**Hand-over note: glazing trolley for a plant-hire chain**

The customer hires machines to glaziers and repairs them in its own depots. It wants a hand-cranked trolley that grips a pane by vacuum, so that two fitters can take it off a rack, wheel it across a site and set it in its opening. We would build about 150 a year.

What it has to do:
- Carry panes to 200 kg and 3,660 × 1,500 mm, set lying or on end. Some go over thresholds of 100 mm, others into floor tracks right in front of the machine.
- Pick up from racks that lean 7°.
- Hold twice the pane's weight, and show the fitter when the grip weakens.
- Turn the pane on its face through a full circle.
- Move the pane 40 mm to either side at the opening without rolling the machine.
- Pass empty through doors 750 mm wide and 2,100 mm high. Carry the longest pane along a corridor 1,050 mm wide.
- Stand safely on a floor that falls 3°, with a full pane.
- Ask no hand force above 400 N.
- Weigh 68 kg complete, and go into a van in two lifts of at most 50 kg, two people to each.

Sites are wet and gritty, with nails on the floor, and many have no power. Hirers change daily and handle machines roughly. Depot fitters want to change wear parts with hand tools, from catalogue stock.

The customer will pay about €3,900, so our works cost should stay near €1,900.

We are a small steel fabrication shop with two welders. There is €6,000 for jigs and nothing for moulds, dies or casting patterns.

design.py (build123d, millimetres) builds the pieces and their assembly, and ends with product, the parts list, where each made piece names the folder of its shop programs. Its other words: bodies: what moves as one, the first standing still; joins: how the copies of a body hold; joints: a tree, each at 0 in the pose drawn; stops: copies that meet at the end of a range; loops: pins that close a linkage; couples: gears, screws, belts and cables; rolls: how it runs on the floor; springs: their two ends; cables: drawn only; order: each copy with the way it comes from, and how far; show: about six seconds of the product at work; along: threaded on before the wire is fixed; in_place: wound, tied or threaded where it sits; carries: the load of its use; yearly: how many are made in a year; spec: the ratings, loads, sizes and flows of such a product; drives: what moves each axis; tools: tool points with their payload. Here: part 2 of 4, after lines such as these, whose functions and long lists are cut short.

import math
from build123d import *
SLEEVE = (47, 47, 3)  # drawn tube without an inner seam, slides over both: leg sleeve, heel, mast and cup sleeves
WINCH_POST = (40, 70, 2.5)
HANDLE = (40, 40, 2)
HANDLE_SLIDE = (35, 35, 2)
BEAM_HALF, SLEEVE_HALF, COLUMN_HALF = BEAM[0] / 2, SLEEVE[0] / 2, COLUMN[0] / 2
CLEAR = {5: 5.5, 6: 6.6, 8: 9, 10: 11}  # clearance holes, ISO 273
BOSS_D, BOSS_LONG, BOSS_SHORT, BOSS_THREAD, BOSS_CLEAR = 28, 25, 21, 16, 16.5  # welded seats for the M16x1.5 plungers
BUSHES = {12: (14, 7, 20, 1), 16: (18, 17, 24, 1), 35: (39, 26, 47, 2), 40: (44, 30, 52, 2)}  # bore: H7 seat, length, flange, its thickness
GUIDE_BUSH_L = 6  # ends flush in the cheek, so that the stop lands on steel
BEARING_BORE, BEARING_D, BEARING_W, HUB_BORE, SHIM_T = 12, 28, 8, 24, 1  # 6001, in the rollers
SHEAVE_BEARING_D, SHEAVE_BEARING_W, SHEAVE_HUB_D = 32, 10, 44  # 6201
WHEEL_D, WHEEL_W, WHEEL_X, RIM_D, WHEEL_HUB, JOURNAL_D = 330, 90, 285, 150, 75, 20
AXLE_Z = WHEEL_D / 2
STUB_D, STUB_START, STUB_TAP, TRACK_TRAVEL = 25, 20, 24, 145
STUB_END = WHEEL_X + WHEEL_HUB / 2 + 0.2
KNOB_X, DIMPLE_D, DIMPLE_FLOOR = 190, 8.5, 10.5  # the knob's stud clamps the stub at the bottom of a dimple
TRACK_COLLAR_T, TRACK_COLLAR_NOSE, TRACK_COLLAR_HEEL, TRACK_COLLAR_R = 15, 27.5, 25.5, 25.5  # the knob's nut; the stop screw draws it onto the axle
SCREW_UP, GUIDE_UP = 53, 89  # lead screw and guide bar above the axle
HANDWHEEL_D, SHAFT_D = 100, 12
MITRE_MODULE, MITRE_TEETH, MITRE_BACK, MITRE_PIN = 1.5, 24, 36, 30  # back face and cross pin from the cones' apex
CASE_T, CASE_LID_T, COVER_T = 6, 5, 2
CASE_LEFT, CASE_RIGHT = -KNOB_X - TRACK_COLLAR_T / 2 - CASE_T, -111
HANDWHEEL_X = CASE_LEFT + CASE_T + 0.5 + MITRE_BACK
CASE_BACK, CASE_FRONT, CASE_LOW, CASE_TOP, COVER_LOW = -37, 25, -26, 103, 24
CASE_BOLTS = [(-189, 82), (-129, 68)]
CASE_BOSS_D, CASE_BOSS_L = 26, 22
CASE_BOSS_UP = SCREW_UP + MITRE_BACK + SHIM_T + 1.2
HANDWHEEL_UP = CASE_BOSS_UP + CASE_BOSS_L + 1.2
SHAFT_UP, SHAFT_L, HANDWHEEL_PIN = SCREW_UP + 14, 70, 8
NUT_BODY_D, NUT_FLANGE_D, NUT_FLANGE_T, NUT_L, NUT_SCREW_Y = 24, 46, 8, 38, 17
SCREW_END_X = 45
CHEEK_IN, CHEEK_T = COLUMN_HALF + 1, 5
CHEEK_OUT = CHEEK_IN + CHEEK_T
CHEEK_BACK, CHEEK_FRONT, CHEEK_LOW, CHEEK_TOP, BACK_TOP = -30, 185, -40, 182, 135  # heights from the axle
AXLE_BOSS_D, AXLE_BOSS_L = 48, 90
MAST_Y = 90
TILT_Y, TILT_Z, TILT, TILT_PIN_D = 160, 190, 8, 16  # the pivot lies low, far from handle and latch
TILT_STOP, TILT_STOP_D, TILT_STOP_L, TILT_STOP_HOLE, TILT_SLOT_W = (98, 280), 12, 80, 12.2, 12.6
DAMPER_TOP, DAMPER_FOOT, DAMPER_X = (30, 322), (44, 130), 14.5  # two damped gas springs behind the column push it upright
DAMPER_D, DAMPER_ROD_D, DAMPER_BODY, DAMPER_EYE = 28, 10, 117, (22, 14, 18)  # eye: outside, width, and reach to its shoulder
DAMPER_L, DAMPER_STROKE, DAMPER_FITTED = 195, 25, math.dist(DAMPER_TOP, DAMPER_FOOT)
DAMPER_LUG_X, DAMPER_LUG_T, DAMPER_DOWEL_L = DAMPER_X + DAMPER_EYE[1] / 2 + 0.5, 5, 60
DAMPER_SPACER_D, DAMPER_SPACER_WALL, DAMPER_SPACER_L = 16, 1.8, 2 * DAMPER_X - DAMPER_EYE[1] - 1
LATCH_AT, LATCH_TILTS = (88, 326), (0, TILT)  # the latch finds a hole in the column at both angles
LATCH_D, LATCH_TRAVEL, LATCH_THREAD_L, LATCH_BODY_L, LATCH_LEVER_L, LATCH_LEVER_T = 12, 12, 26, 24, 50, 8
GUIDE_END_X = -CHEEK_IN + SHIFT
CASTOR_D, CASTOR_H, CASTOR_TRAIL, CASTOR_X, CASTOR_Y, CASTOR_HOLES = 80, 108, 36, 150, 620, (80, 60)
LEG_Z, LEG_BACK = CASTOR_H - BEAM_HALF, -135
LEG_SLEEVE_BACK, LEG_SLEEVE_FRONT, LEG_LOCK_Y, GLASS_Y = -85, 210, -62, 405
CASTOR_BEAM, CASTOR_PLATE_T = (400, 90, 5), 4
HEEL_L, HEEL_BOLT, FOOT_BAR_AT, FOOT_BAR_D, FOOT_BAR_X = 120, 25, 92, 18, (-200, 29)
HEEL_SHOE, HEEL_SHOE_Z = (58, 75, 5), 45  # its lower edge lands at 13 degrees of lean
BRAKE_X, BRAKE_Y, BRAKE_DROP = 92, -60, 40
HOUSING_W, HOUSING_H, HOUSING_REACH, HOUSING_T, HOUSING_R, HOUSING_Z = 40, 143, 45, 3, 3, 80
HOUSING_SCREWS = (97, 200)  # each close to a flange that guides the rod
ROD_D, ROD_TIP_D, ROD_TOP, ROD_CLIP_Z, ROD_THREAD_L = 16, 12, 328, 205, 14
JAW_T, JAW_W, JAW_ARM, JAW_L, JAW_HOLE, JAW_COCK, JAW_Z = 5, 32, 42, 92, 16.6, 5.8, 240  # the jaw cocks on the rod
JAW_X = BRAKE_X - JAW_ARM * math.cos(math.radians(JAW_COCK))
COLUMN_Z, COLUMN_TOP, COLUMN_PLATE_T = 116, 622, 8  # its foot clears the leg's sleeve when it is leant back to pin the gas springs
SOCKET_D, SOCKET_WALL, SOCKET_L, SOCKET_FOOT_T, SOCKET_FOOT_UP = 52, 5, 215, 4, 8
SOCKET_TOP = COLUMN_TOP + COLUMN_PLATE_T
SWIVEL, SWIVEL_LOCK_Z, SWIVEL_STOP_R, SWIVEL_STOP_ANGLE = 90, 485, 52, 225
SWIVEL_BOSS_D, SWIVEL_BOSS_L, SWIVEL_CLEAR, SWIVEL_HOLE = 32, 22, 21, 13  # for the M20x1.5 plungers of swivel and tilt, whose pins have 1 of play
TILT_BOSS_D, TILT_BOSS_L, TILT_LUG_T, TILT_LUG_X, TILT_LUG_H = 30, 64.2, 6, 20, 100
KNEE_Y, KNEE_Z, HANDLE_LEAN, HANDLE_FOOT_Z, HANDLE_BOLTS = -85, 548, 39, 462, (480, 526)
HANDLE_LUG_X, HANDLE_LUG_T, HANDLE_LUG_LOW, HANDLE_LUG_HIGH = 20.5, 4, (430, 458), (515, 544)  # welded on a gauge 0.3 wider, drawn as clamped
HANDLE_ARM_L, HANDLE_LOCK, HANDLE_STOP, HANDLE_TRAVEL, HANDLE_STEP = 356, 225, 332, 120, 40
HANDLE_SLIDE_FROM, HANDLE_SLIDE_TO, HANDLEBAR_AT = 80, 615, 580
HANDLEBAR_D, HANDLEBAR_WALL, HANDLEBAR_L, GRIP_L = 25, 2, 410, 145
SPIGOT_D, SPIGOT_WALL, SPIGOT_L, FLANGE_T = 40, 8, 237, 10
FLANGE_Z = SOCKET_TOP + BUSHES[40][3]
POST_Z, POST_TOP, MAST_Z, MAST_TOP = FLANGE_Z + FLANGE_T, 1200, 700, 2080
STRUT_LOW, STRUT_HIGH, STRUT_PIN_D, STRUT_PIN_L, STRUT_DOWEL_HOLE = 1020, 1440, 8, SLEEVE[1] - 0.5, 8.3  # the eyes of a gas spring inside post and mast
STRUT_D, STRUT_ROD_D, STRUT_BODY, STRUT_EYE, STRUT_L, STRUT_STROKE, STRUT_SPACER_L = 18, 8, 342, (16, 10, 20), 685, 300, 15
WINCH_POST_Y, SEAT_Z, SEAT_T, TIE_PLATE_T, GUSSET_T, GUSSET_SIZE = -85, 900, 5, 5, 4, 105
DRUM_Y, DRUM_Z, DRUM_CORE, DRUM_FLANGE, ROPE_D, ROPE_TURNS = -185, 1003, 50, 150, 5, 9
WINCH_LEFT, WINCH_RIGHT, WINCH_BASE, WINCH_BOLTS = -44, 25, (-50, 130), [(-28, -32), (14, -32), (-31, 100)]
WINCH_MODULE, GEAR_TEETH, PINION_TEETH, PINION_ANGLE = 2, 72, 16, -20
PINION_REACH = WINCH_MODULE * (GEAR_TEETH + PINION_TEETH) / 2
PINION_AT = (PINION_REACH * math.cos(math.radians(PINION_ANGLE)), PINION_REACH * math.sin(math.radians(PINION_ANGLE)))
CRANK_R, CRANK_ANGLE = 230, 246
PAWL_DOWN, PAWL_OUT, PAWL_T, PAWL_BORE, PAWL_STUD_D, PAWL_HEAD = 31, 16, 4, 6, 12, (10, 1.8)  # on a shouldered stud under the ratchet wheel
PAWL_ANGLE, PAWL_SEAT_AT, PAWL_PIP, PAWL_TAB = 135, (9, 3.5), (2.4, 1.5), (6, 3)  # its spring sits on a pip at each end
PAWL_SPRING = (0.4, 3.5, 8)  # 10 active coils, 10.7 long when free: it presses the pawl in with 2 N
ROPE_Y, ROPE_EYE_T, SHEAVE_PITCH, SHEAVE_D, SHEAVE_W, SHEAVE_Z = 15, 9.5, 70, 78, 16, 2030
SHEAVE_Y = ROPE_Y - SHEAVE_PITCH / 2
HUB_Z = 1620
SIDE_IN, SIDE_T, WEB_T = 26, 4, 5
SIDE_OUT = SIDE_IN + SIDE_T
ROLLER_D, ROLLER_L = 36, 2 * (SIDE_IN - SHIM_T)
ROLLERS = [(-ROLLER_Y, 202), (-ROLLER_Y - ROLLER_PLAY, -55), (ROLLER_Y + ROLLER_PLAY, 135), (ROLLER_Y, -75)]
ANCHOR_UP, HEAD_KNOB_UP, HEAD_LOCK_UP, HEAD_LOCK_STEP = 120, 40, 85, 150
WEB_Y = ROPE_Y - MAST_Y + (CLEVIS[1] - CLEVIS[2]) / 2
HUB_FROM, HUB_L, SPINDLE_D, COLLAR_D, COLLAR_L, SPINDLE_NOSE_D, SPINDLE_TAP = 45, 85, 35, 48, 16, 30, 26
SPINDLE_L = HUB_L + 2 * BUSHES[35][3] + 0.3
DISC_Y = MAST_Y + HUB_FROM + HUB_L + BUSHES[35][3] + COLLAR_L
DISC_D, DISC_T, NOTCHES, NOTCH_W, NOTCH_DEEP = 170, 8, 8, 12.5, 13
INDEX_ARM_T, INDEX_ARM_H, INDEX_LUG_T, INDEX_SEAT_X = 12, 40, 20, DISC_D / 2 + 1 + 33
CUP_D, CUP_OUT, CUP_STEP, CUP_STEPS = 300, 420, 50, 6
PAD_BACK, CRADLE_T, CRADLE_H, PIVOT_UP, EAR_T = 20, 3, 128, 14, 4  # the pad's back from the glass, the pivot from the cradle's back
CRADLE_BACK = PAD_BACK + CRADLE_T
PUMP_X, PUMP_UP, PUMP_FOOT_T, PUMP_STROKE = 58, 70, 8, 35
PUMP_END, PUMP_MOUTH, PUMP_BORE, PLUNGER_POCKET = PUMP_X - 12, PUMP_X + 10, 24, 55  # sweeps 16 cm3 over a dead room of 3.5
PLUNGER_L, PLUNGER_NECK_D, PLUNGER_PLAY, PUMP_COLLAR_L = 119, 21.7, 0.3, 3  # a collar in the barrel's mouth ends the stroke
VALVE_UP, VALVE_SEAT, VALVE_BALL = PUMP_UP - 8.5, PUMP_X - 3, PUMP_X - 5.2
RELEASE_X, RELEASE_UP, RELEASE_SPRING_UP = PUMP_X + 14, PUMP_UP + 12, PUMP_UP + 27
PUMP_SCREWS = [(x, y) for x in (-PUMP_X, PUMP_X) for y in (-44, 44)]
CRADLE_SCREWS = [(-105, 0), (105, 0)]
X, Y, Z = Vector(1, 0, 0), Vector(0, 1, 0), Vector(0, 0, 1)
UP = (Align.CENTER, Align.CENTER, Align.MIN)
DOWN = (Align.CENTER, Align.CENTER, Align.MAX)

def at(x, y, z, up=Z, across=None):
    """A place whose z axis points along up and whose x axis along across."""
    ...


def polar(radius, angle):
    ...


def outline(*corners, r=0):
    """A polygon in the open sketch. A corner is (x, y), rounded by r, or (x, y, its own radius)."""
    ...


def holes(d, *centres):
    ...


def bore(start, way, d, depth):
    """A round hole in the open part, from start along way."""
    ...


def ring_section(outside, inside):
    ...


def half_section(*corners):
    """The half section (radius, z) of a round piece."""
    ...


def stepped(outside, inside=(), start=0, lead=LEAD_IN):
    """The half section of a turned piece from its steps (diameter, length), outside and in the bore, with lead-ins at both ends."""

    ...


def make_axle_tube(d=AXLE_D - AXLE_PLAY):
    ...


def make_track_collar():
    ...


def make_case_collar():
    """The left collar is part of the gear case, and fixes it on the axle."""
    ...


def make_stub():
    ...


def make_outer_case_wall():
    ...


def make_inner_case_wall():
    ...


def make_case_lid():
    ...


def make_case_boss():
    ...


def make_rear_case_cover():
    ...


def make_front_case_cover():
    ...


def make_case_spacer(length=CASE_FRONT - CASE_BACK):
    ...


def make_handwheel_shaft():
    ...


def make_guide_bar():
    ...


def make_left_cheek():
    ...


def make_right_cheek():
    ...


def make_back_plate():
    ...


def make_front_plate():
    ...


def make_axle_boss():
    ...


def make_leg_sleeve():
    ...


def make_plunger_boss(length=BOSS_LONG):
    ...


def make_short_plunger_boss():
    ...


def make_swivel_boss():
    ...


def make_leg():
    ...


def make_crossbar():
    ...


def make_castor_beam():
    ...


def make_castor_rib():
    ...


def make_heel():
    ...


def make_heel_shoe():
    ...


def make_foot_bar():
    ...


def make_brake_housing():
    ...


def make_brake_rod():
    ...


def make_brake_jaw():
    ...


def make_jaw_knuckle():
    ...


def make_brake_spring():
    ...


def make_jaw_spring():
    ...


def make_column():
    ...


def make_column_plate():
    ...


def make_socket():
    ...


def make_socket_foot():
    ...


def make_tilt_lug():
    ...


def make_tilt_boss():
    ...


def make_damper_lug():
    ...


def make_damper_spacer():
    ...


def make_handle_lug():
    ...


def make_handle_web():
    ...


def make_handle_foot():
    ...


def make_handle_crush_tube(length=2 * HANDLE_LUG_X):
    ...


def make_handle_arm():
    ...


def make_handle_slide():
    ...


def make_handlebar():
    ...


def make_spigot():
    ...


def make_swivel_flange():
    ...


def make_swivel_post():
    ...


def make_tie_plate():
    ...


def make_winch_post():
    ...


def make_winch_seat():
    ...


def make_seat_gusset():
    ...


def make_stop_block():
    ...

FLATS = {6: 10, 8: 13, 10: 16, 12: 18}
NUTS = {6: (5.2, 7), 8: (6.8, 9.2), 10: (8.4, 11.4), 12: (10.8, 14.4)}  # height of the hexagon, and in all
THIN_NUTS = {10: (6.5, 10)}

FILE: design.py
WELD_NUTS = {6: (10, 5), 8: (14, 6.5)}  # DIN 928: flats, height
KEY = {5: 4, 6: 5, 10: 8}
SHOULDER_SCREWS = {10: (8, 13, 16, 7), 12: (10, 16, 18, 8), 16: (12, 18, 24, 11)}  # shoulder: thread, its length, head, its height
PLUNGERS = {16: (10, 8, 26, 19, 8, 31, 29), 20: (12, 12, 33, 22, 10, 33, 32)}  # thread: pin, travel, thread length, flats, hexagon, knob, its height


def hexagon(flats, z=0):
    with BuildSketch(Plane.XY.offset(z), mode=Mode.PRIVATE) as section:
        RegularPolygon(flats / 2, 6, major_radius=False)
    return section.sketch


def shank(d, length):
    return half_section((0, -length), (d / 2 - 0.6, -length), (d / 2, 0.6 - length), (d / 2, 0), (0, 0))


def make_cap_screw(d, length):
    head = {5: 8.5, 6: 10, 10: 16}[d]
    with BuildPart() as screw:
        revolve(shank(d, length), Axis.Z)
        Cylinder(head / 2, d, align=UP)
        extrude(hexagon(KEY[d], 0.45 * d), d, mode=Mode.SUBTRACT)
    return screw.part


def make_button_screw(d, length):
    head, high = {6: 10.5, 10: 17.5}[d], 0.55 * d
    with BuildPart() as screw:
        revolve(shank(d, length), Axis.Z)
        with BuildSketch(Plane.XZ):
            with BuildLine():
                Polyline((0.38 * d, high), (0, high), (0, 0), (head / 2, 0), (head / 2, 0.15 * high))
                RadiusArc((head / 2, 0.15 * high), (0.38 * d, high), -0.6 * head)
            make_face()
        revolve(axis=Axis.Z)
        extrude(hexagon(0.6 * d, 0.4 * high), d, mode=Mode.SUBTRACT)
    return screw.part


def make_hex_bolt(d, length):
    with BuildPart() as bolt:
        revolve(shank(d, length), Axis.Z)
        extrude(hexagon(FLATS[d]), {6: 4, 8: 5.3, 10: 6.4}[d])
    return bolt.part


def make_lock_nut(d, thin=False):
    metal, high = (THIN_NUTS if thin else NUTS)[d]
    with BuildPart() as nut:
        extrude(hexagon(FLATS[d]), metal)
        with Locations((0, 0, metal)):
            Cone(0.47 * FLATS[d], 0.4 * FLATS[d], high - metal, align=UP)
        Hole(d / 2)
    return nut.part


def make_weld_nut(d):
    flats, high = WELD_NUTS[d]
    with BuildPart() as nut:
        Box(flats, flats, high, align=UP)
        Hole(d / 2)
    return nut.part


def make_dowel_pin(d, length):
    with BuildPart() as pin:
        revolve(stepped([(d, length)], lead=d / 10), Axis.Z)
    return pin.part


def make_washer(inside, outside, thickness):
    with BuildPart() as washer:
        extrude(ring_section(outside, inside), thickness)
    return washer.part


def make_e_clip():
    with BuildPart() as clip:
        with BuildSketch():
            add(ring_section(23, 12))
            with Locations((11.5, 0)):
                Rectangle(23, 10.4, mode=Mode.SUBTRACT)
        extrude(amount=1.3)
    return clip.part


def make_shoulder_screw(d, length):
    thread, tail, head, high = SHOULDER_SCREWS[d]
    with BuildPart() as screw:
        revolve(stepped([(thread, tail), (d - 0.02, length), (head, high)], start=-tail), Axis.Z)
        extrude(hexagon(d / 2, length + high / 2), high, mode=Mode.SUBTRACT)
    return screw.part


def make_bush(d, length=None):
    """As pressed into its seat."""
    seat, usual, flange, t = BUSHES[d]
    length = length or usual
    with BuildPart() as bush:
        revolve(stepped([(seat, length - t), (flange, t)], [(d + 0.06, length)], start=t - length, lead=0.3), Axis.Z)
    return bush.part


def make_spring_pin(d, length):
    with BuildPart() as pin:
        revolve(stepped([(d, length)], [(0.6 * d, length)], start=-length / 2, lead=d / 15), Axis.Z)
    return pin.part


def make_plunger_body(d):
    pin, _, thread, flats, high, *_ = PLUNGERS[d]
    with BuildPart() as body:
        revolve(shank(d, thread), Axis.Z)
        extrude(hexagon(flats), high)
        Hole(pin / 2 + 0.03)
    return body.part


def make_plunger_pin(d):
    pin, travel, thread, _, high, knob, tall = PLUNGERS[d]
    tip, low, r = -thread - travel, high + 0.1, knob / 2
    with BuildPart() as plunger:
        revolve(half_section((0, tip), (pin / 2 - 0.8, tip), (pin / 2, tip + 0.8), (pin / 2, low), (0.62 * r, low), (0.62 * r, low + 0.35 * tall, 8),
                             (r + 1, low + 0.62 * tall, 4), (0.8 * r, low + tall, 7), (0, low + tall)), Axis.Z)
    return plunger.part


def make_latch_body():
    with BuildPart() as body:
        revolve(shank(20, LATCH_THREAD_L), Axis.Z)
        extrude(hexagon(22), 8)
        Cylinder(10, LATCH_BODY_L, align=UP)
        Hole(LATCH_D / 2 + 0.03)
    return body.part


def make_latch_pin():
    # half a turn of the lever draws the pin back on a cam; the turn, the cam and the spring are left off
    reach = LATCH_THREAD_L + LATCH_TRAVEL
    with BuildPart() as pin:
        with BuildSketch(Plane.XY.offset(LATCH_BODY_L + 0.1)):
            with Locations((0, -LATCH_LEVER_L / 2)):
                SlotCenterToCenter(LATCH_LEVER_L, 20, rotation=90)
        extrude(amount=LATCH_LEVER_T)
        fillet(pin.faces().sort_by(Axis.Z)[-1].edges(), 2)
        revolve(stepped([(LATCH_D, reach + LATCH_BODY_L + 2)], start=-reach, lead=0.8), Axis.Z)
    return pin.part


def make_star_knob(d, thread, stud=0):
    with BuildPart() as knob:
        with BuildSketch(Plane.XY.offset(0.33 * d)):
            Circle(d / 2)
            with PolarLocations(0.56 * d, 7):
                Circle(0.16 * d, mode=Mode.SUBTRACT)
            fillet(vertices(), 0.05 * d)
        extrude(amount=0.32 * d)
        chamfer(knob.faces().sort_by(Axis.Z)[-1].edges(), 0.035 * d)
        Cylinder(0.18 * d, 0.33 * d, align=UP)
        if stud:
            revolve(shank(thread, stud), Axis.Z)
        else:
            bore((0, 0, 0), Z, thread, 20)
    return knob.part


def make_detent_pin(grip):
    # the sprung ball that keeps it in is left off
    with BuildPart() as pin:
        revolve(stepped([(9.96, grip + 9), (14, 3)], start=-grip - 9, lead=0.8), Axis.Z)
        with Locations((0, 0, 3)):
            Box(10, 5, 10, align=UP)
        with Locations(at(0, 0, 19, Y)):
            Torus(11.5, 1)
    return pin.part


def make_eye_bolt():
    with BuildPart() as eye:
        revolve(shank(12, 20.5), Axis.Z)
        Cone(15, 11, 10, align=UP)
        with Locations(at(0, 0, 27.5, Y)):
            Torus(21, 6)
    return eye.part


def make_tube_plug(width, depth, wall):
    # its ribs are drawn as a smooth wall, as pressed in
    with BuildPart() as plug:
        with BuildSketch():
            RectangleRounded(width, depth, 2 * wall)
        extrude(amount=5)
        chamfer(plug.faces().sort_by(Axis.Z)[-1].edges(), 1.5)
        with BuildSketch():
            RectangleRounded(width - 2 * wall, depth - 2 * wall, wall)
            RectangleRounded(width - 2 * wall - 5, depth - 2 * wall - 5, 1, mode=Mode.SUBTRACT)
        extrude(amount=-12)
    return plug.part


def make_grip():
    tight = HANDLEBAR_D / 2 - 0.4  # the rubber is stretched over the bar
    with BuildPart() as grip:
        revolve(half_section((tight, 3 - GRIP_L), (17, 3 - GRIP_L, 1), (17, 9 - GRIP_L, 1), (15.5, 11 - GRIP_L), (16.5, -GRIP_L / 2, 900), (15.5, 3, 4), (0, 3), (0, 0), (tight, 0)), Axis.Z)
    return grip.part


def make_brake_foot():
    with BuildPart() as foot:
        revolve(half_section((0, -40), (14, -40, 3), (14, -15, 20), (11, 0, 1), (4.2, 0), (4.2, -3), (4, -3), (4, -18), (0, -18)), Axis.Z)
    return foot.part


# Bought units


def make_tyre():
    r, w, bead = WHEEL_D / 2, WHEEL_W / 2, RIM_D / 2 - 8
    with BuildPart() as tyre:
        with BuildSketch(Plane.XZ):
            with BuildLine():
                Polyline((bead + 8, -32), (bead, -32), (bead, 32), (bead + 8, 32))
                for side in (-1, 1):
                    ThreePointArc((bead + 8, side * 32), (r - 52, side * w), (r - 24, side * (w - 4)))
                    ThreePointArc((r - 24, side * (w - 4)), (r - 11, side * (w - 12)), (r - 3.5, side * 20))
                ThreePointArc((r - 3.5, -20), (r, 0), (r - 3.5, 20))
            make_face()
            with Locations((r, -9), (r, 9), (r - 5, -24), (r - 5, 24)):
                Rectangle(9, 3, mode=Mode.SUBTRACT)  # tread grooves
        revolve(axis=Axis.Z)
        for side in (-1, 1):
            with BuildSketch(Plane.XY.offset(side * 12)):
                with PolarLocations(r, 30, 3 * side):
                    Rectangle(22, 4, rotation=20 * side)  # cross grooves between the tread's blocks
            extrude(amount=side * w, mode=Mode.SUBTRACT)
    return tyre.part


def make_rim():
    r, bead, hub = RIM_D / 2, RIM_D / 2 - 8, WHEEL_HUB / 2 - 1
    half = [(bead, 32), (r, 32), (r, 34.5), (bead - 3, 34.5), (bead - 6, 14, 5), (36, 2.5, 5), (26, 2.5), (26, hub), (23.5, hub), (23.5, hub - 14), (21.5, hub - 14)]
    with BuildPart() as rim:
        revolve(half_section(*half, *[(c[0], -c[1], *c[2:]) for c in half[::-1]]), Axis.Z)
        with BuildSketch():
            with PolarLocations(44, 5):
                RegularPolygon(6.5, 6, major_radius=False)  # bolts that join the rim's halves
        extrude(amount=14, both=True)
    return rim.part


def make_wheel_bearings():
    middle = WHEEL_HUB - 30
    with BuildPart() as bearings:
        revolve(stepped([(28, 1), (47, 14), (25, middle), (47, 14), (28, 1)], [(JOURNAL_D, WHEEL_HUB)], start=-WHEEL_HUB / 2, lead=0.4), Axis.Z)
    return bearings.part


def make_castor_plate():
    with BuildPart() as plate:
        with BuildSketch():
            RectangleRounded(100, 85, 8)
            with GridLocations(*CASTOR_HOLES, 2, 2):
                Circle(CLEAR[8] / 2, mode=Mode.SUBTRACT)
        extrude(amount=-CASTOR_PLATE_T)
        revolve(half_section((0, -CASTOR_PLATE_T), (24, -CASTOR_PLATE_T), (29, -7.5), (6, -7.5), (6, -15.7), (9, -15.7), (7, -18.5), (0, -18.5)), Axis.Z)  # ball race and king pin
    return plate.part


def make_castor_fork():
    axle = (-CASTOR_TRAIL, CASTOR_D / 2 - CASTOR_H)
    with BuildPart() as fork:
        with BuildSketch(Plane.YZ):
            outline((28, -13), (-32, -13), (axle[0] - 14, axle[1] - 14, 11), (axle[0] + 12, axle[1] - 14, 11), (28, -24, 6))
        extrude(amount=23.5, both=True)
        with Locations((0, 0, -15.5)):
            Box(40, 2 * CASTOR_H, CASTOR_H, align=DOWN, mode=Mode.SUBTRACT)
        revolve(half_section((0, -7.6), (29, -7.6), (32, -15.5), (0, -15.5)), Axis.Z)
        Hole(6.05)
        with Locations(at(0, *axle, X)):
            Cylinder(5, 60)
        for side in (-1, 1):
            with BuildSketch(Plane(at(side * 23.5, *axle, X * side))):
                RegularPolygon(8, 6, major_radius=False)
            extrude(amount=6)
    return fork.part


def make_castor_wheel():
    half = [(5.05, 19.8), (11, 19.8), (11, 8), (28, 8), (30, 15), (CASTOR_D / 2, 15, 5)]
    with BuildPart() as wheel:
        revolve(half_section(*half, *[(c[0], -c[1], *c[2:]) for c in half[::-1]]), Axis.Z)
    return wheel.part


def strut_eye(pin, eye, z, way):
    """An eye of a damper or gas spring at z, with its pin along x and its neck toward way."""
    outside, width, shoulder = eye
    with BuildSketch(Plane.YZ, mode=Mode.PRIVATE) as section:
        with Locations((0, z)):
            Circle(outside / 2)
        with Locations((0, z + way * shoulder / 2)):
            Rectangle(0.8 * outside, shoulder)
        holes(pin + 0.1, (0, z))
    extrude(section.sketch, width / 2, both=True)


def strut_tube(d, rod, length, pin, eye):
    shoulder = eye[2]
    with BuildPart() as tube:
        revolve(stepped([(d, length)], [(0, 6), (rod + 0.2, length - 6)], start=shoulder, lead=1), Axis.Z)
        strut_eye(pin, eye, 0, 1)
    return tube.part


def strut_rod(d, length, pin, eye):
    with BuildPart() as rod:
        with Locations((0, 0, -eye[2])):
            Cylinder(d / 2, length, align=DOWN)
        strut_eye(pin, eye, 0, -1)
    return rod.part


def make_damper_tube():
    return strut_tube(DAMPER_D, DAMPER_ROD_D, DAMPER_BODY, TILT_STOP_D, DAMPER_EYE)


def make_damper_rod():
    return strut_rod(DAMPER_ROD_D, DAMPER_L - DAMPER_STROKE - 2 * DAMPER_EYE[2] - 8, TILT_STOP_D, DAMPER_EYE)


def make_gas_spring_tube():
    return strut_tube(STRUT_D, STRUT_ROD_D, STRUT_BODY, STRUT_PIN_D, STRUT_EYE)


def make_gas_spring_rod():
    return strut_rod(STRUT_ROD_D, STRUT_L - STRUT_STROKE - 2 * STRUT_EYE[2] - 8, STRUT_PIN_D, STRUT_EYE)


def flank_angle(teeth, module, radius, backlash):
    """Half the angle that an involute tooth of 20 degrees spans at a radius."""
    pitch, pressure = module * teeth / 2, math.radians(20)
    here = math.acos(min(1, pitch * math.cos(pressure) / radius))
    return math.degrees((math.pi * module / 2 - backlash) / (2 * pitch) + math.tan(pressure) - pressure - math.tan(here) + here)


def gear_sketch(teeth, module, plane, turn):
    pitch = module * teeth / 2
    radii = (pitch - 1.25 * module, pitch - 0.5 * module, pitch + 0.25 * module, pitch + module)
    flank = [(radius, flank_angle(teeth, module, radius, 0.12)) for radius in radii]
    with BuildSketch(plane, mode=Mode.PRIVATE) as gear:
        with BuildLine():
            for tooth in range(teeth):
                middle = turn + 360 * tooth / teeth
                rising, falling = [[polar(radius, middle + side * angle) for radius, angle in flank] for side in (-1, 1)]
                ThreePointArc(*rising[1:])
                ThreePointArc(*falling[1:])
                Line(rising[0], rising[1])
                Line(rising[3], falling[3])
                Polyline(falling[1], falling[0], polar(radii[0], middle + 360 / teeth - flank[0][1]))
        make_face()
    return gear.sketch


def make_mitre_gear():
    """The cones' apex is the origin. Each tooth is that of a spur gear on the back cone, tapered to the apex."""
    pitch, lean = MITRE_MODULE * MITRE_TEETH / 2, math.sqrt(0.5)
    heights, small = [h * MITRE_MODULE for h in (-1.3, -0.5, 0.25, 1)], 0.7
    flank = [(pitch + h * lean, pitch - h * lean, flank_angle(MITRE_TEETH / lean, MITRE_MODULE, pitch / lean + h, 0.12) / lean) for h in heights]
    root, low = flank[0][0] + 0.1, flank[0][1] - 0.1
    across = [Vector(r * math.cos(math.radians(a)), side * r * math.sin(math.radians(a)), z) for side, row in ((-1, flank), (1, flank[::-1])) for r, z, a in row]
    across = [Vector(2 * pitch - p.Z, p.Y, p.Z) for p in across]
    tooth = Solid.make_loft([Wire.make_polygon([p * size for p in across]) for size in (small + 0.01, 0.99)], ruled=True)
    with BuildPart() as gear:
        revolve(half_section((SHAFT_D / 2, small * low + 1), (small * root - 1, small * low + 1), (small * root, small * low), (root, low), (root - 2, low + 2), (12, low + 2), (12, MITRE_BACK), (SHAFT_D / 2, MITRE_BACK)), Axis.Z)
        with PolarLocations(0, MITRE_TEETH):
            add(tooth)
        bore((0, -15, MITRE_PIN), Y, 3, 30)
    return gear.part


def make_handwheel():
    r = HANDWHEEL_D / 2
    with BuildPart() as wheel:
        revolve(half_section((SHAFT_D / 2, 0), (12, 0), (12, 13), (r - 16, 13), (r - 14, 10, 1), (r, 10, 6), (r, 26, 7), (r - 18, 26, 2), (r - 22, 19), (14, 19), (12, 25), (SHAFT_D / 2, 25)), Axis.Z)
        bore((0, -15, HANDWHEEL_PIN), Y, 3, 30)
        with Locations((r - 12, 0, 0)):
            add(revolve(half_section((0, 20), (7, 20), (7, 30), (10, 34), (12, 104, 6), (0, 104)), Axis.Z, mode=Mode.PRIVATE))
    return wheel.part


def make_lead_screw():
    journal = CASE_RIGHT - CASE_LEFT + 2.2 + SHIM_T
    with BuildPart() as screw:
        revolve(stepped([(10, 13), (SHAFT_D - 0.02, journal), (16, SCREW_END_X - CASE_RIGHT - 1)], start=-journal - 13), Axis.Z)
        bore((0, -10, HANDWHEEL_X - MITRE_PIN - CASE_RIGHT - 1), Y, 3, 20)
    return screw.part


def make_lead_nut():
    with BuildPart() as nut:
        revolve(stepped([(NUT_FLANGE_D, NUT_FLANGE_T), (NUT_BODY_D, NUT_L - NUT_FLANGE_T)], [(16, NUT_L)], start=-NUT_FLANGE_T), Axis.Z)
        for x in (-NUT_SCREW_Y, NUT_SCREW_Y):
            bore((x, 0, 0), -Z, 5, NUT_FLANGE_T)
    return nut.part


def winch_casing(grow, z):
    """The outline round the winch's gears. Its pieces lie with the drum's axis along z."""
    big, small = 76 + grow, 39 + grow
    spread = math.degrees(math.acos((big - small) / PINION_REACH))
    with BuildSketch(Plane.XY.offset(z), mode=Mode.PRIVATE) as casing:
        Circle(big)
        with Locations(PINION_AT):
            Circle(small)
        rear, front = [polar(big, PINION_ANGLE + side * spread) for side in (-1, 1)], [polar(small, PINION_ANGLE + side * spread) for side in (1, -1)]
        outline(*rear, *[(PINION_AT[0] + x, PINION_AT[1] + y) for x, y in front])
    return casing.sketch


WINCH_FOOT = SEAT_Z + SEAT_T - DRUM_Z
PAWL_AT = (PINION_AT[0], PINION_AT[1] - PAWL_DOWN)
PAWL_SEAT = Rot(0, 0, PAWL_ANGLE) * at(*PAWL_SEAT_AT, PAWL_T / 2, Y)  # on the pawl's back, with z along its spring


def make_winch_frame():
    with BuildPart() as frame:
        for z in (WINCH_LEFT, WINCH_RIGHT - 3):
            with BuildSketch(Plane.XY.offset(z)):
                outline((WINCH_BASE[0], WINCH_FOOT), (WINCH_BASE[1], WINCH_FOOT), (PINION_AT[0] + 22, PINION_AT[1] + 14, 20), (10, 36, 30), (-36, 16, 30))
            extrude(amount=3)
        extrude(winch_casing(2, WINCH_RIGHT - 3), 3)
        with Locations((WINCH_BASE[0], WINCH_FOOT, WINCH_LEFT)):
            Box(WINCH_BASE[1] - WINCH_BASE[0], 3, WINCH_RIGHT - WINCH_LEFT, align=Align.MIN)
        for x, y in WINCH_BOLTS:
            with Locations(at(y, WINCH_FOOT, x, Y)):
                Cylinder(7, 10, align=UP)  # weld nuts
            bore((y, WINCH_FOOT, x), Y, 8, 10)
        stud = stepped([(PAWL_STUD_D, PAWL_OUT), (PAWL_BORE - 0.1, PAWL_T + 0.2), PAWL_HEAD], lead=0.3)
        revolve(stud.moved(Pos(*PAWL_AT, WINCH_RIGHT)), Axis((*PAWL_AT, 0), Z))
        with Locations(Pos(*PAWL_AT, WINCH_RIGHT) * Rot(0, 0, PAWL_ANGLE) * Pos(PAWL_SEAT_AT[0], PAWL_SEAT_AT[1] + PAWL_SPRING[2])):
            Box(*PAWL_TAB, PAWL_OUT + PAWL_T + 1, align=(Align.CENTER, Align.MIN, Align.MIN))  # seat of the pawl's spring
        with Locations(Pos(*PAWL_AT, WINCH_RIGHT + PAWL_OUT) * PAWL_SEAT * Pos(0, 0, PAWL_SPRING[2])):
            Cylinder(PAWL_PIP[0] / 2, PAWL_PIP[1], align=DOWN)
        with Locations((0, 0), PINION_AT):
            Hole(8.05)
    return frame.part


def make_winch_drum():
    left, right = WINCH_LEFT + 3.2, WINCH_RIGHT - 3.2
    with BuildPart() as drum:
        revolve(stepped([(16, 7.2), (24, 2), (DRUM_FLANGE, 3), (DRUM_CORE, right - left - 10), (DRUM_FLANGE, 3), (24, 2), (16, 18)], start=left - 7.2), Axis.Z)
        extrude(gear_sketch(GEAR_TEETH, WINCH_MODULE, Plane.XY.offset(WINCH_RIGHT + 3), PINION_ANGLE + 180 / GEAR_TEETH), 10)
    return drum.part


def make_winch_crank():
    """Pinion shaft, brake hub and crank; the crank lies along x."""
    with BuildPart() as crank:
        revolve(stepped([(16, 75), (28, 12), (16, 8), (36, 13), (16, 16)], start=WINCH_RIGHT + 2 - 75), Axis.Z)
        extrude(gear_sketch(PINION_TEETH, WINCH_MODULE, Plane.XY.offset(WINCH_RIGHT + 2), PINION_ANGLE + 180 - CRANK_ANGLE), 12)
        with BuildSketch(Plane.XZ):
            outline((-14, 60), (37, 60, 16), (87, 92, 10), (CRANK_R + 14, 92), (CRANK_R + 14, 98), (85, 98, 16), (35, 66, 10), (-14, 66))
        extrude(amount=12, both=True)
        extrude(hexagon(22, 66), 8)
        with Locations((CRANK_R, 0, 98)):
            Cylinder(6, 110, align=UP)
    return crank.part


def make_crank_grip():
    with BuildPart() as grip:
        revolve(half_section((6, 0), (12, 0, 2), (13.5, 60, 900), (12.5, 114, 5), (0, 114), (0, 109), (6, 109)), Axis.Z)
    return grip.part


def make_ratchet_wheel():
    with BuildPart() as wheel:
        with BuildSketch():
            outline(*[polar(r, 30 * tooth - 60) for tooth in range(12) for r in (24, 20)])
            holes(16.1, (0, 0))
        extrude(amount=4)
    return wheel.part


def make_pawl():
    tip = [(x, y + PAWL_DOWN) for x, y in (polar(20.8, -119.9), polar(24.5, -119.9))]
    with BuildPart() as pawl:
        with BuildSketch():
            Circle(5.5)
            outline((-2, -5), tip[1], tip[0], (0, 3.5))
            with Locations(Rot(0, 0, PAWL_ANGLE)):
                Rectangle(PAWL_SEAT_AT[0] + PAWL_TAB[0] / 2, PAWL_SEAT_AT[1], align=Align.MIN)  # flat for the spring
            holes(PAWL_BORE, (0, 0))
        extrude(amount=PAWL_T)
        with Locations(PAWL_SEAT):
            Cylinder(PAWL_PIP[0] / 2, PAWL_PIP[1], align=UP)
    return pawl.part


def make_winch_cover():
    with BuildPart() as cover:
        extrude(winch_casing(2, WINCH_RIGHT), 27)
        fillet(cover.faces().sort_by(Axis.Z)[-1].edges(), 6)
        extrude(winch_casing(0, WINCH_RIGHT), 23.5, mode=Mode.SUBTRACT)
        with Locations((0, 0, WINCH_RIGHT + 27)):
            Cone(22, 18, 3, align=UP)
        with Locations((*PINION_AT, WINCH_RIGHT + 27)):
            Cone(31, 26, 5, align=UP)
        with BuildSketch(Plane.XY.offset(WINCH_RIGHT + 27)):
            with Locations((0, 0), polar(60, 60), polar(60, 170), polar(60, 280)):
                RegularPolygon(5, 6, major_radius=False)  # bolt heads
        extrude(amount=6)
        with Locations(PINION_AT):
            Hole(18.5)
    return cover.part


def make_rope_coil():
    with BuildPart() as turns:
        with BuildSketch(Plane.XZ):
            with Locations(((DRUM_CORE + ROPE_D) / 2, 0)), GridLocations(0, ROPE_D - 0.2, 1, ROPE_TURNS):
                Circle(ROPE_D / 2)
        revolve(axis=Axis.Z)
    return turns.part


def make_rope_eye():
    with BuildPart() as eye:
        with BuildSketch():
            outline((-13.5, -13.5, 12), (13.5, -13.5, 12), (13.5, 8, 20), (4, 34), (-4, 34), (-13.5, 8, 20))
            holes(12.2, (0, 0))
        extrude(amount=ROPE_EYE_T / 2, both=True)
        with Locations(at(0, 33, 0, Y)):
            Cylinder(5.5, 20, align=UP)  # swaged ferrule
    return eye.part


def make_pad_rubber():
    r = CUP_D / 2
    with BuildPart() as pad:
        revolve(half_section((0, 2), (r - 22, 2), (r - 16, 0), (r, 0), (r, 2), (r - 16, 10, 10), (r - 18, PAD_BACK - 4), (r - 20, PAD_BACK - 4), (r - 20, 10), (0, 10)), Axis.Z)
        bore((PUMP_X, 0, 0), Z, 4, 10)
        bore((PUMP_X, 0, 0), Z, 14, 4)  # recess for the filter
    return pad.part


def make_pad_plate():
    r = CUP_D / 2 - 20
    with BuildPart() as plate:
        revolve(half_section((0, 10), (r, 10), (r, PAD_BACK, 4), (0, PAD_BACK)), Axis.Z)
        with Locations(*PUMP_SCREWS, *CRADLE_SCREWS):
            Hole(3)
        bore((PUMP_X, 0, 0), Z, 4, PAD_BACK)
        bore((PUMP_X, 0, PAD_BACK), -Z, 10, 8)
    return plate.part


def make_pump_body():
    """Barrel on two feet. Air passes from the nipple up the valve foot, past the sprung check ball and through its keeper into the barrel."""
    with BuildPart() as body:
        for side in (-1, 1):
            with BuildSketch(Plane.XY.offset(CRADLE_BACK)):
                outline(*[(side * (PUMP_X + x), y) for x, y in ((-9, -54), (8, -54), (17, 0), (8, 54), (-9, 54))], r=7)
                holes(CLEAR[6], *PUMP_SCREWS)
            extrude(amount=PUMP_FOOT_T)
            with BuildSketch(Plane.YZ.offset(side * PUMP_X)):
                outline((-34, CRADLE_BACK + 1), (34, CRADLE_BACK + 1), (17, PUMP_UP + 18, 17), (-17, PUMP_UP + 18, 17))
            extrude(amount=7, both=True)
        with Locations(at(0, 0, PUMP_UP, X)):
            Cylinder(16, 2 * PUMP_MOUTH)
        revolve(half_section((0, 0), (5, 0), (5, 2), (3.75, 2), (3.75, 4), (5, 4), (5, 12), (0, 12)).moved(Pos(PUMP_X, 0, CRADLE_BACK - 11)), Axis((PUMP_X, 0, 0), Z))  # nipple
        bore((PUMP_END, 0, PUMP_UP), -X, PUMP_BORE, PUMP_END + PUMP_MOUTH - PUMP_COLLAR_L)
        bore((-PUMP_MOUTH, 0, PUMP_UP), X, PLUNGER_NECK_D + PLUNGER_PLAY, PUMP_COLLAR_L)  # the collar screws out for service, and is drawn as one with the barrel
        with Locations(at(PUMP_END, 0, PUMP_UP, -X)):
            Cylinder(3.75, PLUNGER_POCKET, align=UP)  # guides the spring and fills the plunger's pocket
        bore((PUMP_X, 0, 0), Z, 4, PUMP_UP + 2)
        bore((PUMP_X, 0, VALVE_UP), -X, 2.5, PUMP_X - PUMP_END)  # through seat and keeper
        bore((PUMP_END + 1, 0, VALVE_UP), X, 6.5, VALVE_SEAT - PUMP_END - 1)  # the ball's cage
        bore((PUMP_X, 0, PUMP_UP), X, 2.5, PUMP_X)  # release port
        for side in (-1, 1):
            with BuildSketch(Plane.XZ.offset(side * 7.5)):
                outline((PUMP_X - 3, RELEASE_UP - 4), (RELEASE_X + 7, RELEASE_UP - 4, 4), (RELEASE_X + 7, RELEASE_UP + 24, 6), (PUMP_X - 3, RELEASE_UP + 24, 4))  # guards beside the lever
            extrude(amount=1.5, both=True)
        with Locations((PUMP_X - 1, 0, RELEASE_UP)):
            Box(4, 12, 20, align=UP)  # seat of the lever's spring
        with Locations(at(RELEASE_X, 0, RELEASE_UP, Y)):
            Cylinder(1.5, 20)  # the lever's pin
    return body.part


def make_pump_plunger():
    d, shoulder = PUMP_BORE - PLUNGER_PLAY, PLUNGER_TIP + PUMP_MOUTH - PUMP_COLLAR_L - PUMP_STROKE
    with BuildPart() as plunger:
        revolve(stepped([(d, 4), (17, 6), (d, shoulder - 10), (PLUNGER_NECK_D, PLUNGER_L - shoulder)], [(11.5, PLUNGER_POCKET), (0, PLUNGER_L - PLUNGER_POCKET)], lead=0.8), Axis.Z)
    return plunger.part


def make_plunger_seal():
    """A cup whose lip points to the barrel's mouth. It is the exhaust valve: air passes it on the push, and the atmosphere presses it shut."""
    lip = PUMP_BORE / 2 + 0.3
    with BuildPart() as seal:
        revolve(half_section((8.3, 0), (11.3, 0), (lip, 5), (lip - 1.2, 5), (10, 2), (9.5, 5), (8.3, 5)), Axis.Z)
    return seal.part


def make_release_lever():
    with BuildPart() as lever:
        with BuildSketch():
            outline((-2.5, -18), (1, -18), (4, 0), (4, 22), (-1, 22), (-1, 8), (-3.5, 2), (-2.5, -6), r=0.4)
            holes(3.1, (0, 0))
        extrude(amount=5.8, both=True)
    return lever.part


def make_release_pad():
    with BuildPart() as pad:
        Cylinder(3.5, 1.8, align=UP)
    return pad.part


def make_o_ring(inside, cord):
    with BuildPart() as ring:
        Torus((inside + cord) / 2, cord / 2)
    return ring.part


def make_check_ball():
    with BuildPart() as ball:
        Sphere(2.5)
    return ball.part


def make_filter():
    with BuildPart() as screen:
        Cylinder(7, 1, align=UP)
    return screen.part


# Places

SIDES = (-1, 1)
BACK_Y = CHEEK_BACK - CHEEK_T
MITRE_TURN = Rot(0, 0, 180 / MITRE_TEETH)
HANDWHEEL = Pos(HANDWHEEL_X, 0, AXLE_Z) * MITRE_TURN
SCREW_Z, GUIDE_Z = AXLE_Z + SCREW_UP, AXLE_Z + GUIDE_UP
JAW = Pos(JAW_X, BRAKE_Y, JAW_Z) * Rot(0, -JAW_COCK, 0)
HANDLE_WAY = Vector(0, -math.sin(math.radians(HANDLE_LEAN)), math.cos(math.radians(HANDLE_LEAN)))
HANDLE_UNDER = X.cross(HANDLE_WAY)
KNEE = at(0, KNEE_Y, KNEE_Z, HANDLE_WAY)
HANDLE_WEB_SLOPE = math.degrees(math.atan2(HANDLE_LUG_LOW[1] - HANDLE_LUG_LOW[0], MAST_Y - COLUMN_HALF - KNEE_Y + 22))
WINCH = at(0, DRUM_Y, DRUM_Z, X)
PINION = WINCH * Pos(*PINION_AT)
CRANK = PINION * Rot(0, 0, CRANK_ANGLE)
PAWL = WINCH * Pos(*PAWL_AT, WINCH_RIGHT + PAWL_OUT)
COIL_X = WINCH_LEFT + 8.5 + ROPE_TURNS * (ROPE_D - 0.2) / 2
SHEAVE = at(0, SHEAVE_Y, SHEAVE_Z, X)
CARRIAGE = Pos(0, MAST_Y, HUB_Z)
ROLLER_PLACES = [CARRIAGE * at(0, y, z, X) for y, z in ROLLERS]
HUBS = [(place, ROLLER_L) for place in ROLLER_PLACES] + [(SHEAVE, SLEEVE[0] - 2 * SHIM_T)]
HUB_ENDS = [place * at(0, 0, side * length / 2, Z * side) for place, length in HUBS for side in SIDES]
ROLLER_BEARINGS = [end * Pos(0, 0, -BEARING_W) for end in HUB_ENDS[:-2]]
SHEAVE_BEARINGS = [end * Pos(0, 0, -SHEAVE_BEARING_W) for end in HUB_ENDS[-2:]]
SPINDLE_BACK = DISC_Y - COLLAR_L - SPINDLE_L

ARM_ENDS = [Pos(0, 0, HUB_Z) * Rot(0, turn, 0) for turn in (0, 180)]  # the upper cup, and the lower one half a turn on
CUPS = [end * at(0, GLASS_Y, CUP_OUT, -Y) for end in ARM_ENDS]
CASTORS = [Pos(side * CASTOR_X, CASTOR_Y, CASTOR_H) for side in SIDES]
CASTOR_BOLTS = [castor * Pos(i * CASTOR_HOLES[0] / 2, j * CASTOR_HOLES[1] / 2) for castor in CASTORS for i in SIDES for j in SIDES]
KNOB_STUD, HEAD_KNOB_STUD = 20, 50
BOSSES = [  # leg, handle, head, swivel, tilt
    at(-SLEEVE_HALF, LEG_LOCK_Y, LEG_Z, -X),
    KNEE * at(0, -HANDLE[1] / 2, HANDLE_LOCK, -Y),
    CARRIAGE * at(-SIDE_OUT, 0, HEAD_LOCK_UP, -X),
    at(COLUMN_HALF, MAST_Y, SWIVEL_LOCK_Z, X),
    at(-CHEEK_OUT, *LATCH_AT, -X, -Y),
]
LOCKS = [boss * Pos(0, 0, length) for boss, length in zip(BOSSES, (BOSS_LONG, BOSS_LONG, BOSS_SHORT, SWIVEL_BOSS_L, SWIVEL_BOSS_L))]
INDEX_LOCK = at(INDEX_SEAT_X, DISC_Y + DISC_T / 2, HUB_Z, X)
DAMPER_WAY = (Vector(0, *DAMPER_FOOT) - Vector(0, *DAMPER_TOP)).normalized()
DAMPERS = [at(side * DAMPER_X, *DAMPER_TOP, DAMPER_WAY) for side in SIDES]
STRUT = at(0, MAST_Y, STRUT_LOW, Z, Y)
ANCHOR = CARRIAGE * at(0, WEB_Y + WEB_T, ANCHOR_UP, -Y)
PUMP_SPRING = (1.2, 10.6, PLUNGER_POCKET + 1)  # 38 active coils, 138 long when free: 47 N with the plunger in, 27 N on its stop
CHECK_SPRING, RELEASE_SPRING = (0.3, 4.2, 4.1), (0.6, 6, 12)  # as fitted they press with 0.02 and 10 N
PLUNGER_TIP = PUMP_END - PUMP_SPRING[2] + PLUNGER_POCKET

if __name__ == "__main__":
    stub, tyre, rim, wheel_bearings = make_stub(), make_tyre(), make_rim(), make_wheel_bearings()
    bush_12, bush_16, bush_35, bush_40 = (make_bush(d) for d in BUSHES)
    nut_6, nut_8, nut_10, nut_12 = (make_lock_nut(d) for d in FLATS)
    shim, mitre_gear, spring_pin = make_washer(12.1, 18, SHIM_T), make_mitre_gear(), make_spring_pin(3, 24)
    plunger_boss, plunger_body, plunger_pin = make_plunger_boss(), make_plunger_body(16), make_plunger_pin(16)
    washer_10, washer_12 = make_washer(10.5, 20, 2), make_washer(13, 24, 2.5)
    stop_pin, stop_block = make_shoulder_screw(TILT_STOP_D, TILT_STOP_L), make_stop_block()
    wheel_places = [at(side * WHEEL_X, 0, AXLE_Z, X * side) for side in SIDES]
    stub_ends = [at(side * STUB_END, 0, AXLE_Z, X * side) for side in SIDES]

    def copies(piece, places):
        return [place * piece for place in places]

    def pair(inner, thickness, y, z):
        """Two like plates, one each side of the middle."""
        return [at(x, y, z, X) for x in (-inner - thickness, inner)]

    def on_cups(*places):
        return [cup * place for cup in CUPS for place in places]

    assembly = Compound(children=[
        at(0, 0, AXLE_Z, X, -Y) * make_axle_tube(),  # Axle tube-1
        *copies(stub, [at(side * STUB_START, 0, AXLE_Z, X * side, -Y) for side in SIDES]),  # Stub
        *copies(make_star_knob(40, 8, KNOB_STUD), [at(side * KNOB_X, -DIMPLE_FLOOR - KNOB_STUD, AXLE_Z, -Y) for side in SIDES]),  # Track knob
        at(-KNOB_X - TRACK_COLLAR_T / 2, 0, AXLE_Z, X, -Y) * make_case_collar(),  # Case collar-1
        at(KNOB_X - TRACK_COLLAR_T / 2, 0, AXLE_Z, X, -Y) * make_track_collar(),  # Track collar-1
        *copies(make_cap_screw(6, 16), [at(side * KNOB_X, TRACK_COLLAR_HEEL, AXLE_Z, Y) for side in SIDES]),  # Track stop screw
        *copies(tyre, wheel_places),  # Tyre
        *copies(rim, wheel_places),  # Rim
        *copies(wheel_bearings, wheel_places),  # Wheel bearings
        *copies(make_washer(8.4, 24, 2), stub_ends),  # Wheel washer
        *copies(make_hex_bolt(8, 16), [end * Pos(0, 0, 2) for end in stub_ends]),  # Bolt M8x16
        at(CASE_LEFT, 0, AXLE_Z, X) * make_outer_case_wall(),  # Outer case wall-1
        at(CASE_RIGHT - CASE_T, 0, AXLE_Z, X) * make_inner_case_wall(),  # Inner case wall-1
        Pos(HANDWHEEL_X, 0, AXLE_Z + CASE_TOP) * make_case_lid(),  # Case lid-1
        Pos(HANDWHEEL_X, 0, AXLE_Z + CASE_BOSS_UP) * make_case_boss(),  # Case boss-1
        at(HANDWHEEL_X, CASE_BACK, AXLE_Z, -Y) * make_rear_case_cover(),  # Rear case cover-1
        at(HANDWHEEL_X, CASE_FRONT + COVER_T, AXLE_Z, -Y) * make_front_case_cover(),  # Front case cover-1
        *copies(make_case_spacer(), [at(x, CASE_BACK, AXLE_Z + z, Y) for x, z in CASE_BOLTS]),  # Case spacer
        *copies(make_hex_bolt(6, 75), [at(x, CASE_BACK - COVER_T, AXLE_Z + z, -Y) for x, z in CASE_BOLTS]),  # Bolt M6x75
        *copies(nut_6, [at(x, CASE_FRONT + COVER_T, AXLE_Z + z, Y) for x, z in CASE_BOLTS]),  # Nut M6
        at(CASE_LEFT, 0, SCREW_Z, -X) * bush_12,  # Bush 12-1
        at(CASE_RIGHT, 0, SCREW_Z, X) * bush_12,  # Bush 12-2
        at(HANDWHEEL_X, 0, AXLE_Z + CASE_BOSS_UP, -Z) * bush_12,  # Bush 12-3
        at(HANDWHEEL_X, 0, AXLE_Z + CASE_BOSS_UP + CASE_BOSS_L) * bush_12,  # Bush 12-4
        HANDWHEEL * Pos(0, 0, SHAFT_UP) * make_handwheel_shaft(),  # Handwheel shaft-1
        HANDWHEEL * Pos(0, 0, HANDWHEEL_UP) * make_handwheel(),  # Handwheel-1
        HANDWHEEL * Pos(0, 0, SCREW_UP) * mitre_gear,  # Mitre gear-1
        at(HANDWHEEL_X, 0, SCREW_Z, -X, Z) * mitre_gear,  # Mitre gear-2
        *copies(spring_pin, [HANDWHEEL * at(0, 0, up, Y) for up in (SCREW_UP + MITRE_PIN, HANDWHEEL_UP + HANDWHEEL_PIN)]),  # Spring pin
        at(HANDWHEEL_X - MITRE_PIN, 0, SCREW_Z, Y) * spring_pin,  # Spring pin-3
        at(CASE_RIGHT + 1, 0, SCREW_Z, X, Z) * make_lead_screw(),  # Lead screw-1
        at(CASE_LEFT - 1.2 - SHIM_T, 0, SCREW_Z, -X) * nut_10,  # Nut M10-1
        at(CASE_LEFT - 1.2, 0, SCREW_Z, -X) * shim,  # Screw shim-1
        HANDWHEEL * Pos(0, 0, SCREW_UP + MITRE_BACK) * shim,  # Gear shim-1
        at(-CHEEK_OUT, 0, SCREW_Z, X) * make_lead_nut(),  # Lead nut-1
        *copies(make_cap_screw(5, 12), [at(-CHEEK_IN, side * NUT_SCREW_Y, SCREW_Z, X) for side in SIDES]),  # Screw M5x12
        at(CASE_RIGHT, 0, GUIDE_Z, X) * make_guide_bar(),  # Guide bar-1
        at(CASE_RIGHT - CASE_T, 0, GUIDE_Z, -X) * nut_10,  # Nut M10-2
        at(GUIDE_END_X, 0, GUIDE_Z, X) * make_washer(6.4, 17, 3),  # Guide washer-1
        at(GUIDE_END_X + 3, 0, GUIDE_Z, X) * make_cap_screw(6, 12),  # Screw M6x12-1
        at(-CHEEK_OUT, 0, AXLE_Z, X) * make_left_cheek(),  # Left cheek-1
        at(CHEEK_IN, 0, AXLE_Z, X) * make_right_cheek(),  # Right cheek-1
        at(0, CHEEK_BACK, AXLE_Z, -Y) * make_back_plate(),  # Back plate-1
        at(0, CHEEK_FRONT + CHEEK_T, AXLE_Z, -Y) * make_front_plate(),  # Front plate-1
        at(-AXLE_BOSS_L / 2, 0, AXLE_Z, X) * make_axle_boss(),  # Axle boss-1
        *copies(bush_35, [at(side * AXLE_BOSS_L / 2, 0, AXLE_Z, X * side) for side in SIDES]),  # Bush 35
        at(-CHEEK_OUT, 0, GUIDE_Z, -X) * make_bush(12, GUIDE_BUSH_L),  # Guide bush-1
        at(0, LEG_SLEEVE_BACK, LEG_Z, Y) * make_leg_sleeve(),  # Leg sleeve-1
        *copies(plunger_boss, BOSSES[:2]),  # Plunger boss
        BOSSES[2] * make_short_plunger_boss(),  # Short plunger boss-1
        *copies(make_swivel_boss(), BOSSES[3:]),  # Swivel boss
        *copies(plunger_body, LOCKS[:3]),  # Plunger body
        *copies(plunger_pin, LOCKS[:2]),  # Plunger pin
        LOCKS[2] * plunger_pin,  # Head plunger pin-1
        at(CHEEK_OUT, *DAMPER_TOP, -X) * stop_pin,  # Damper pin-1
        at(CHEEK_OUT, *DAMPER_TOP, X) * nut_10,  # Nut M10-3
        LOCKS[4] * make_latch_body(),  # Latch body-1
        LOCKS[4] * make_latch_pin(),  # Latch pin-1
        at(0, LEG_BACK, LEG_Z, Y) * make_leg(),  # Leg-1
        at(0, CASTOR_Y, LEG_Z, X) * make_crossbar(),  # Crossbar-1
        Pos(0, CASTOR_Y, CASTOR_H) * make_castor_beam(),  # Castor beam-1
        at(0, CASTOR_Y + CASTOR_BEAM[2] / 2, CASTOR_H + CASTOR_BEAM[2], -Y) * make_castor_rib(),  # Castor rib-1
        *copies(make_castor_plate(), CASTORS),  # Castor plate
        *copies(make_castor_fork(), CASTORS),  # Castor fork
        *copies(make_castor_wheel(), [castor * at(0, -CASTOR_TRAIL, CASTOR_D / 2 - CASTOR_H, X) for castor in CASTORS]),  # Castor wheel
        *copies(make_hex_bolt(8, 20), [place * at(0, 0, -CASTOR_PLATE_T, -Z) for place in CASTOR_BOLTS]),  # Bolt M8x20
        *copies(nut_8, [place * Pos(0, 0, CASTOR_BEAM[2]) for place in CASTOR_BOLTS]),  # Nut M8
        at(0, LEG_SLEEVE_BACK, LEG_Z, -Y) * make_heel(),  # Heel-1
        at(0, LEG_SLEEVE_BACK - HEEL_L, HEEL_SHOE_Z, -Y) * make_heel_shoe(),  # Heel shoe-1
        at(FOOT_BAR_X[0], LEG_SLEEVE_BACK - FOOT_BAR_AT, LEG_Z, X) * make_foot_bar(),  # Foot bar-1
        at(-SLEEVE_HALF, LEG_SLEEVE_BACK - HEEL_BOLT, LEG_Z, X) * make_shoulder_screw(10, 50),  # Heel pin-1
        at(SLEEVE_HALF, LEG_SLEEVE_BACK - HEEL_BOLT, LEG_Z, X) * washer_10,  # Heel washer-1
        at(SLEEVE_HALF + 2, LEG_SLEEVE_BACK - HEEL_BOLT, LEG_Z, X) * make_washer(10.1, 16, SHIM_T),  # Heel shim-1
        at(-SLEEVE_HALF, LEG_SLEEVE_BACK - HEEL_BOLT, LEG_Z, -X) * nut_8,  # Nut M8-9
        at(BRAKE_X, BACK_Y, HOUSING_Z + HOUSING_H / 2, -Y, Z) * make_brake_housing(),  # Brake housing-1
        *copies(make_button_screw(6, 16), [at(BRAKE_X, BACK_Y - HOUSING_T, z, -Y) for z in HOUSING_SCREWS]),  # Button screw M6x16
        *copies(nut_6, [at(BRAKE_X, CHEEK_BACK, z, Y) for z in HOUSING_SCREWS]),  # Nut M6
        Pos(BRAKE_X, BRAKE_Y, HOUSING_Z) * make_brake_rod(),  # Brake rod-1
        Pos(BRAKE_X, BRAKE_Y, HOUSING_Z) * make_brake_foot(),  # Brake foot-1
        Pos(BRAKE_X, BRAKE_Y, HOUSING_Z + HOUSING_T) * make_brake_spring(),  # Brake spring-1
        at(BRAKE_X, BRAKE_Y, ROD_CLIP_Z, Z, Y) * make_e_clip(),  # Brake clip-1
        JAW * Pos(0, 0, -JAW_T / 2) * make_brake_jaw(),  # Brake jaw-1
        at(JAW_X, BACK_Y - 0.3, JAW_Z, -Y) * make_jaw_knuckle(),  # Jaw knuckle-1
        Pos(BRAKE_X, BRAKE_Y, HOUSING_Z + HOUSING_H) * make_jaw_spring(),  # Jaw spring-1
        at(JAW_X, BACK_Y, JAW_Z, -Y) * make_shoulder_screw(12, 40),  # Jaw pin-1
        at(JAW_X, CHEEK_BACK, JAW_Z, Y) * make_lock_nut(10, thin=True),  # Thin nut M10-1
        Pos(0, MAST_Y, COLUMN_Z) * make_column(),  # Column-1
        Pos(0, MAST_Y, COLUMN_TOP) * make_column_plate(),  # Column plate-1
        Pos(0, MAST_Y, SOCKET_TOP - SOCKET_L) * make_socket(),  # Socket-1
        Pos(0, MAST_Y, SOCKET_TOP - SOCKET_L + SOCKET_FOOT_UP) * make_socket_foot(),  # Socket foot-1
        *copies(bush_40, [at(0, MAST_Y, SOCKET_TOP - SOCKET_L, -Z), at(0, MAST_Y, SOCKET_TOP)]),  # Bush 40
        *copies(make_tilt_lug(), pair(TILT_LUG_X, TILT_LUG_T, TILT_Y, TILT_Z)),  # Tilt lug
        at(-TILT_BOSS_L / 2, TILT_Y, TILT_Z, X) * make_tilt_boss(),  # Tilt boss-1
        *copies(bush_16, [at(side * TILT_BOSS_L / 2, TILT_Y, TILT_Z, X * side) for side in SIDES]),  # Bush 16
        at(-CHEEK_OUT, TILT_Y, TILT_Z, X) * make_shoulder_screw(TILT_PIN_D, 80),  # Tilt pin-1
        at(CHEEK_OUT, TILT_Y, TILT_Z, X) * make_washer(17, 30, 3),  # Tilt washer-1
        at(-CHEEK_OUT, TILT_Y, TILT_Z, -X) * nut_12,  # Nut M12-1
        at(-CHEEK_OUT - 0.25, *TILT_STOP, X) * stop_pin,  # Tilt stop pin-1
        *copies(washer_12, [at(CHEEK_OUT + 0.25, *TILT_STOP, X), at(-CHEEK_OUT - 0.5, *DAMPER_TOP, -X)]),  # Washer M12
        *copies(make_damper_tube(), DAMPERS),  # Damper tube
        *copies(make_damper_rod(), [damper * Pos(0, 0, DAMPER_FITTED) for damper in DAMPERS]),  # Damper rod
        *copies(make_damper_lug(), pair(DAMPER_LUG_X, DAMPER_LUG_T, *DAMPER_FOOT)),  # Damper lug
        at(-DAMPER_DOWEL_L / 2, *DAMPER_FOOT, X) * make_dowel_pin(TILT_STOP_D, DAMPER_DOWEL_L),  # Damper dowel-1
        at(-DAMPER_SPACER_L / 2, *DAMPER_FOOT, X) * make_damper_spacer(),  # Damper spacer-1
        at(HANDLE_LUG_X + HANDLE_LUG_T, KNEE_Y, HANDLE_BOLTS[1], X) * nut_10,  # Nut M10-4
        *copies(make_handle_lug(), pair(HANDLE_LUG_X, HANDLE_LUG_T, KNEE_Y, KNEE_Z)),  # Handle lug
        Pos(0, MAST_Y - COLUMN_HALF, HANDLE_LUG_LOW[0]) * Rot(180 - HANDLE_WEB_SLOPE, 0, 0) * make_handle_web(),  # Handle web-1
        Pos(0, KNEE_Y, HANDLE_FOOT_Z) * make_handle_foot(),  # Handle foot-1
        *copies(make_handle_crush_tube(), [at(-HANDLE_LUG_X, KNEE_Y, z, X) for z in HANDLE_BOLTS]),  # Handle crush tube
        KNEE * make_handle_arm(),  # Handle arm-1
        *copies(make_hex_bolt(10, 65), [at(-HANDLE_LUG_X - HANDLE_LUG_T, KNEE_Y, z, -X) for z in HANDLE_BOLTS]),  # Bolt M10x65
        at(HANDLE_LUG_X + HANDLE_LUG_T, KNEE_Y, HANDLE_BOLTS[0], X) * make_star_knob(50, 10),  # Handle knob-1
        KNEE * at(HANDLE[0] / 2, 0, HANDLE_STOP, X) * make_weld_nut(6),  # Weld nut M6-1
        KNEE * at(HANDLE[0] / 2 + WELD_NUTS[6][1], 0, HANDLE_STOP, X) * make_button_screw(6, 12),  # Button screw M6x12-1
        KNEE * Pos(0, 0, HANDLE_SLIDE_FROM) * make_handle_slide(),  # Handle slide-1
        KNEE * Pos(0, 0, HANDLE_SLIDE_TO) * make_tube_plug(*HANDLE_SLIDE),  # Handle plug-1
        KNEE * at(0, 0, HANDLEBAR_AT, X) * make_handlebar(),  # Handlebar-1
        *copies(make_grip(), [KNEE * at(side * HANDLEBAR_L / 2, 0, HANDLEBAR_AT, X * side) for side in SIDES]),  # Grip
        Pos(0, MAST_Y, POST_Z - SPIGOT_L) * make_spigot(),  # Spigot-1
        Pos(0, MAST_Y, FLANGE_Z) * make_swivel_flange(),  # Swivel flange-1
        Pos(0, MAST_Y, POST_Z) * Pos(*polar(SWIVEL_STOP_R, SWIVEL_STOP_ANGLE)) * make_cap_screw(10, 20),  # Swivel stop screw-1
        Pos(0, MAST_Y, POST_Z) * make_swivel_post(),  # Swivel post-1
        *copies(make_tie_plate(), pair(BEAM_HALF, TIE_PLATE_T, MAST_Y, POST_Z)),  # Tie plate
        Pos(0, WINCH_POST_Y, POST_Z) * make_winch_post(),  # Winch post-1
        Pos(0, DRUM_Y, SEAT_Z) * make_winch_seat(),  # Winch seat-1
        at(-GUSSET_T / 2, WINCH_POST_Y - WINCH_POST[1] / 2, SEAT_Z, X) * make_seat_gusset(),  # Seat gusset-1
        WINCH * make_winch_frame(),  # Winch frame-1
        WINCH * make_winch_cover(),  # Winch cover-1
        WINCH * make_winch_drum(),  # Winch drum-1
        CRANK * make_winch_crank(),  # Winch crank-1
        CRANK * Pos(CRANK_R, 0, 99) * make_crank_grip(),  # Crank grip-1
        *copies(make_washer(16, 36, 2), [PINION * Pos(0, 0, WINCH_RIGHT + z) for z in (14, 20)]),  # Brake disc
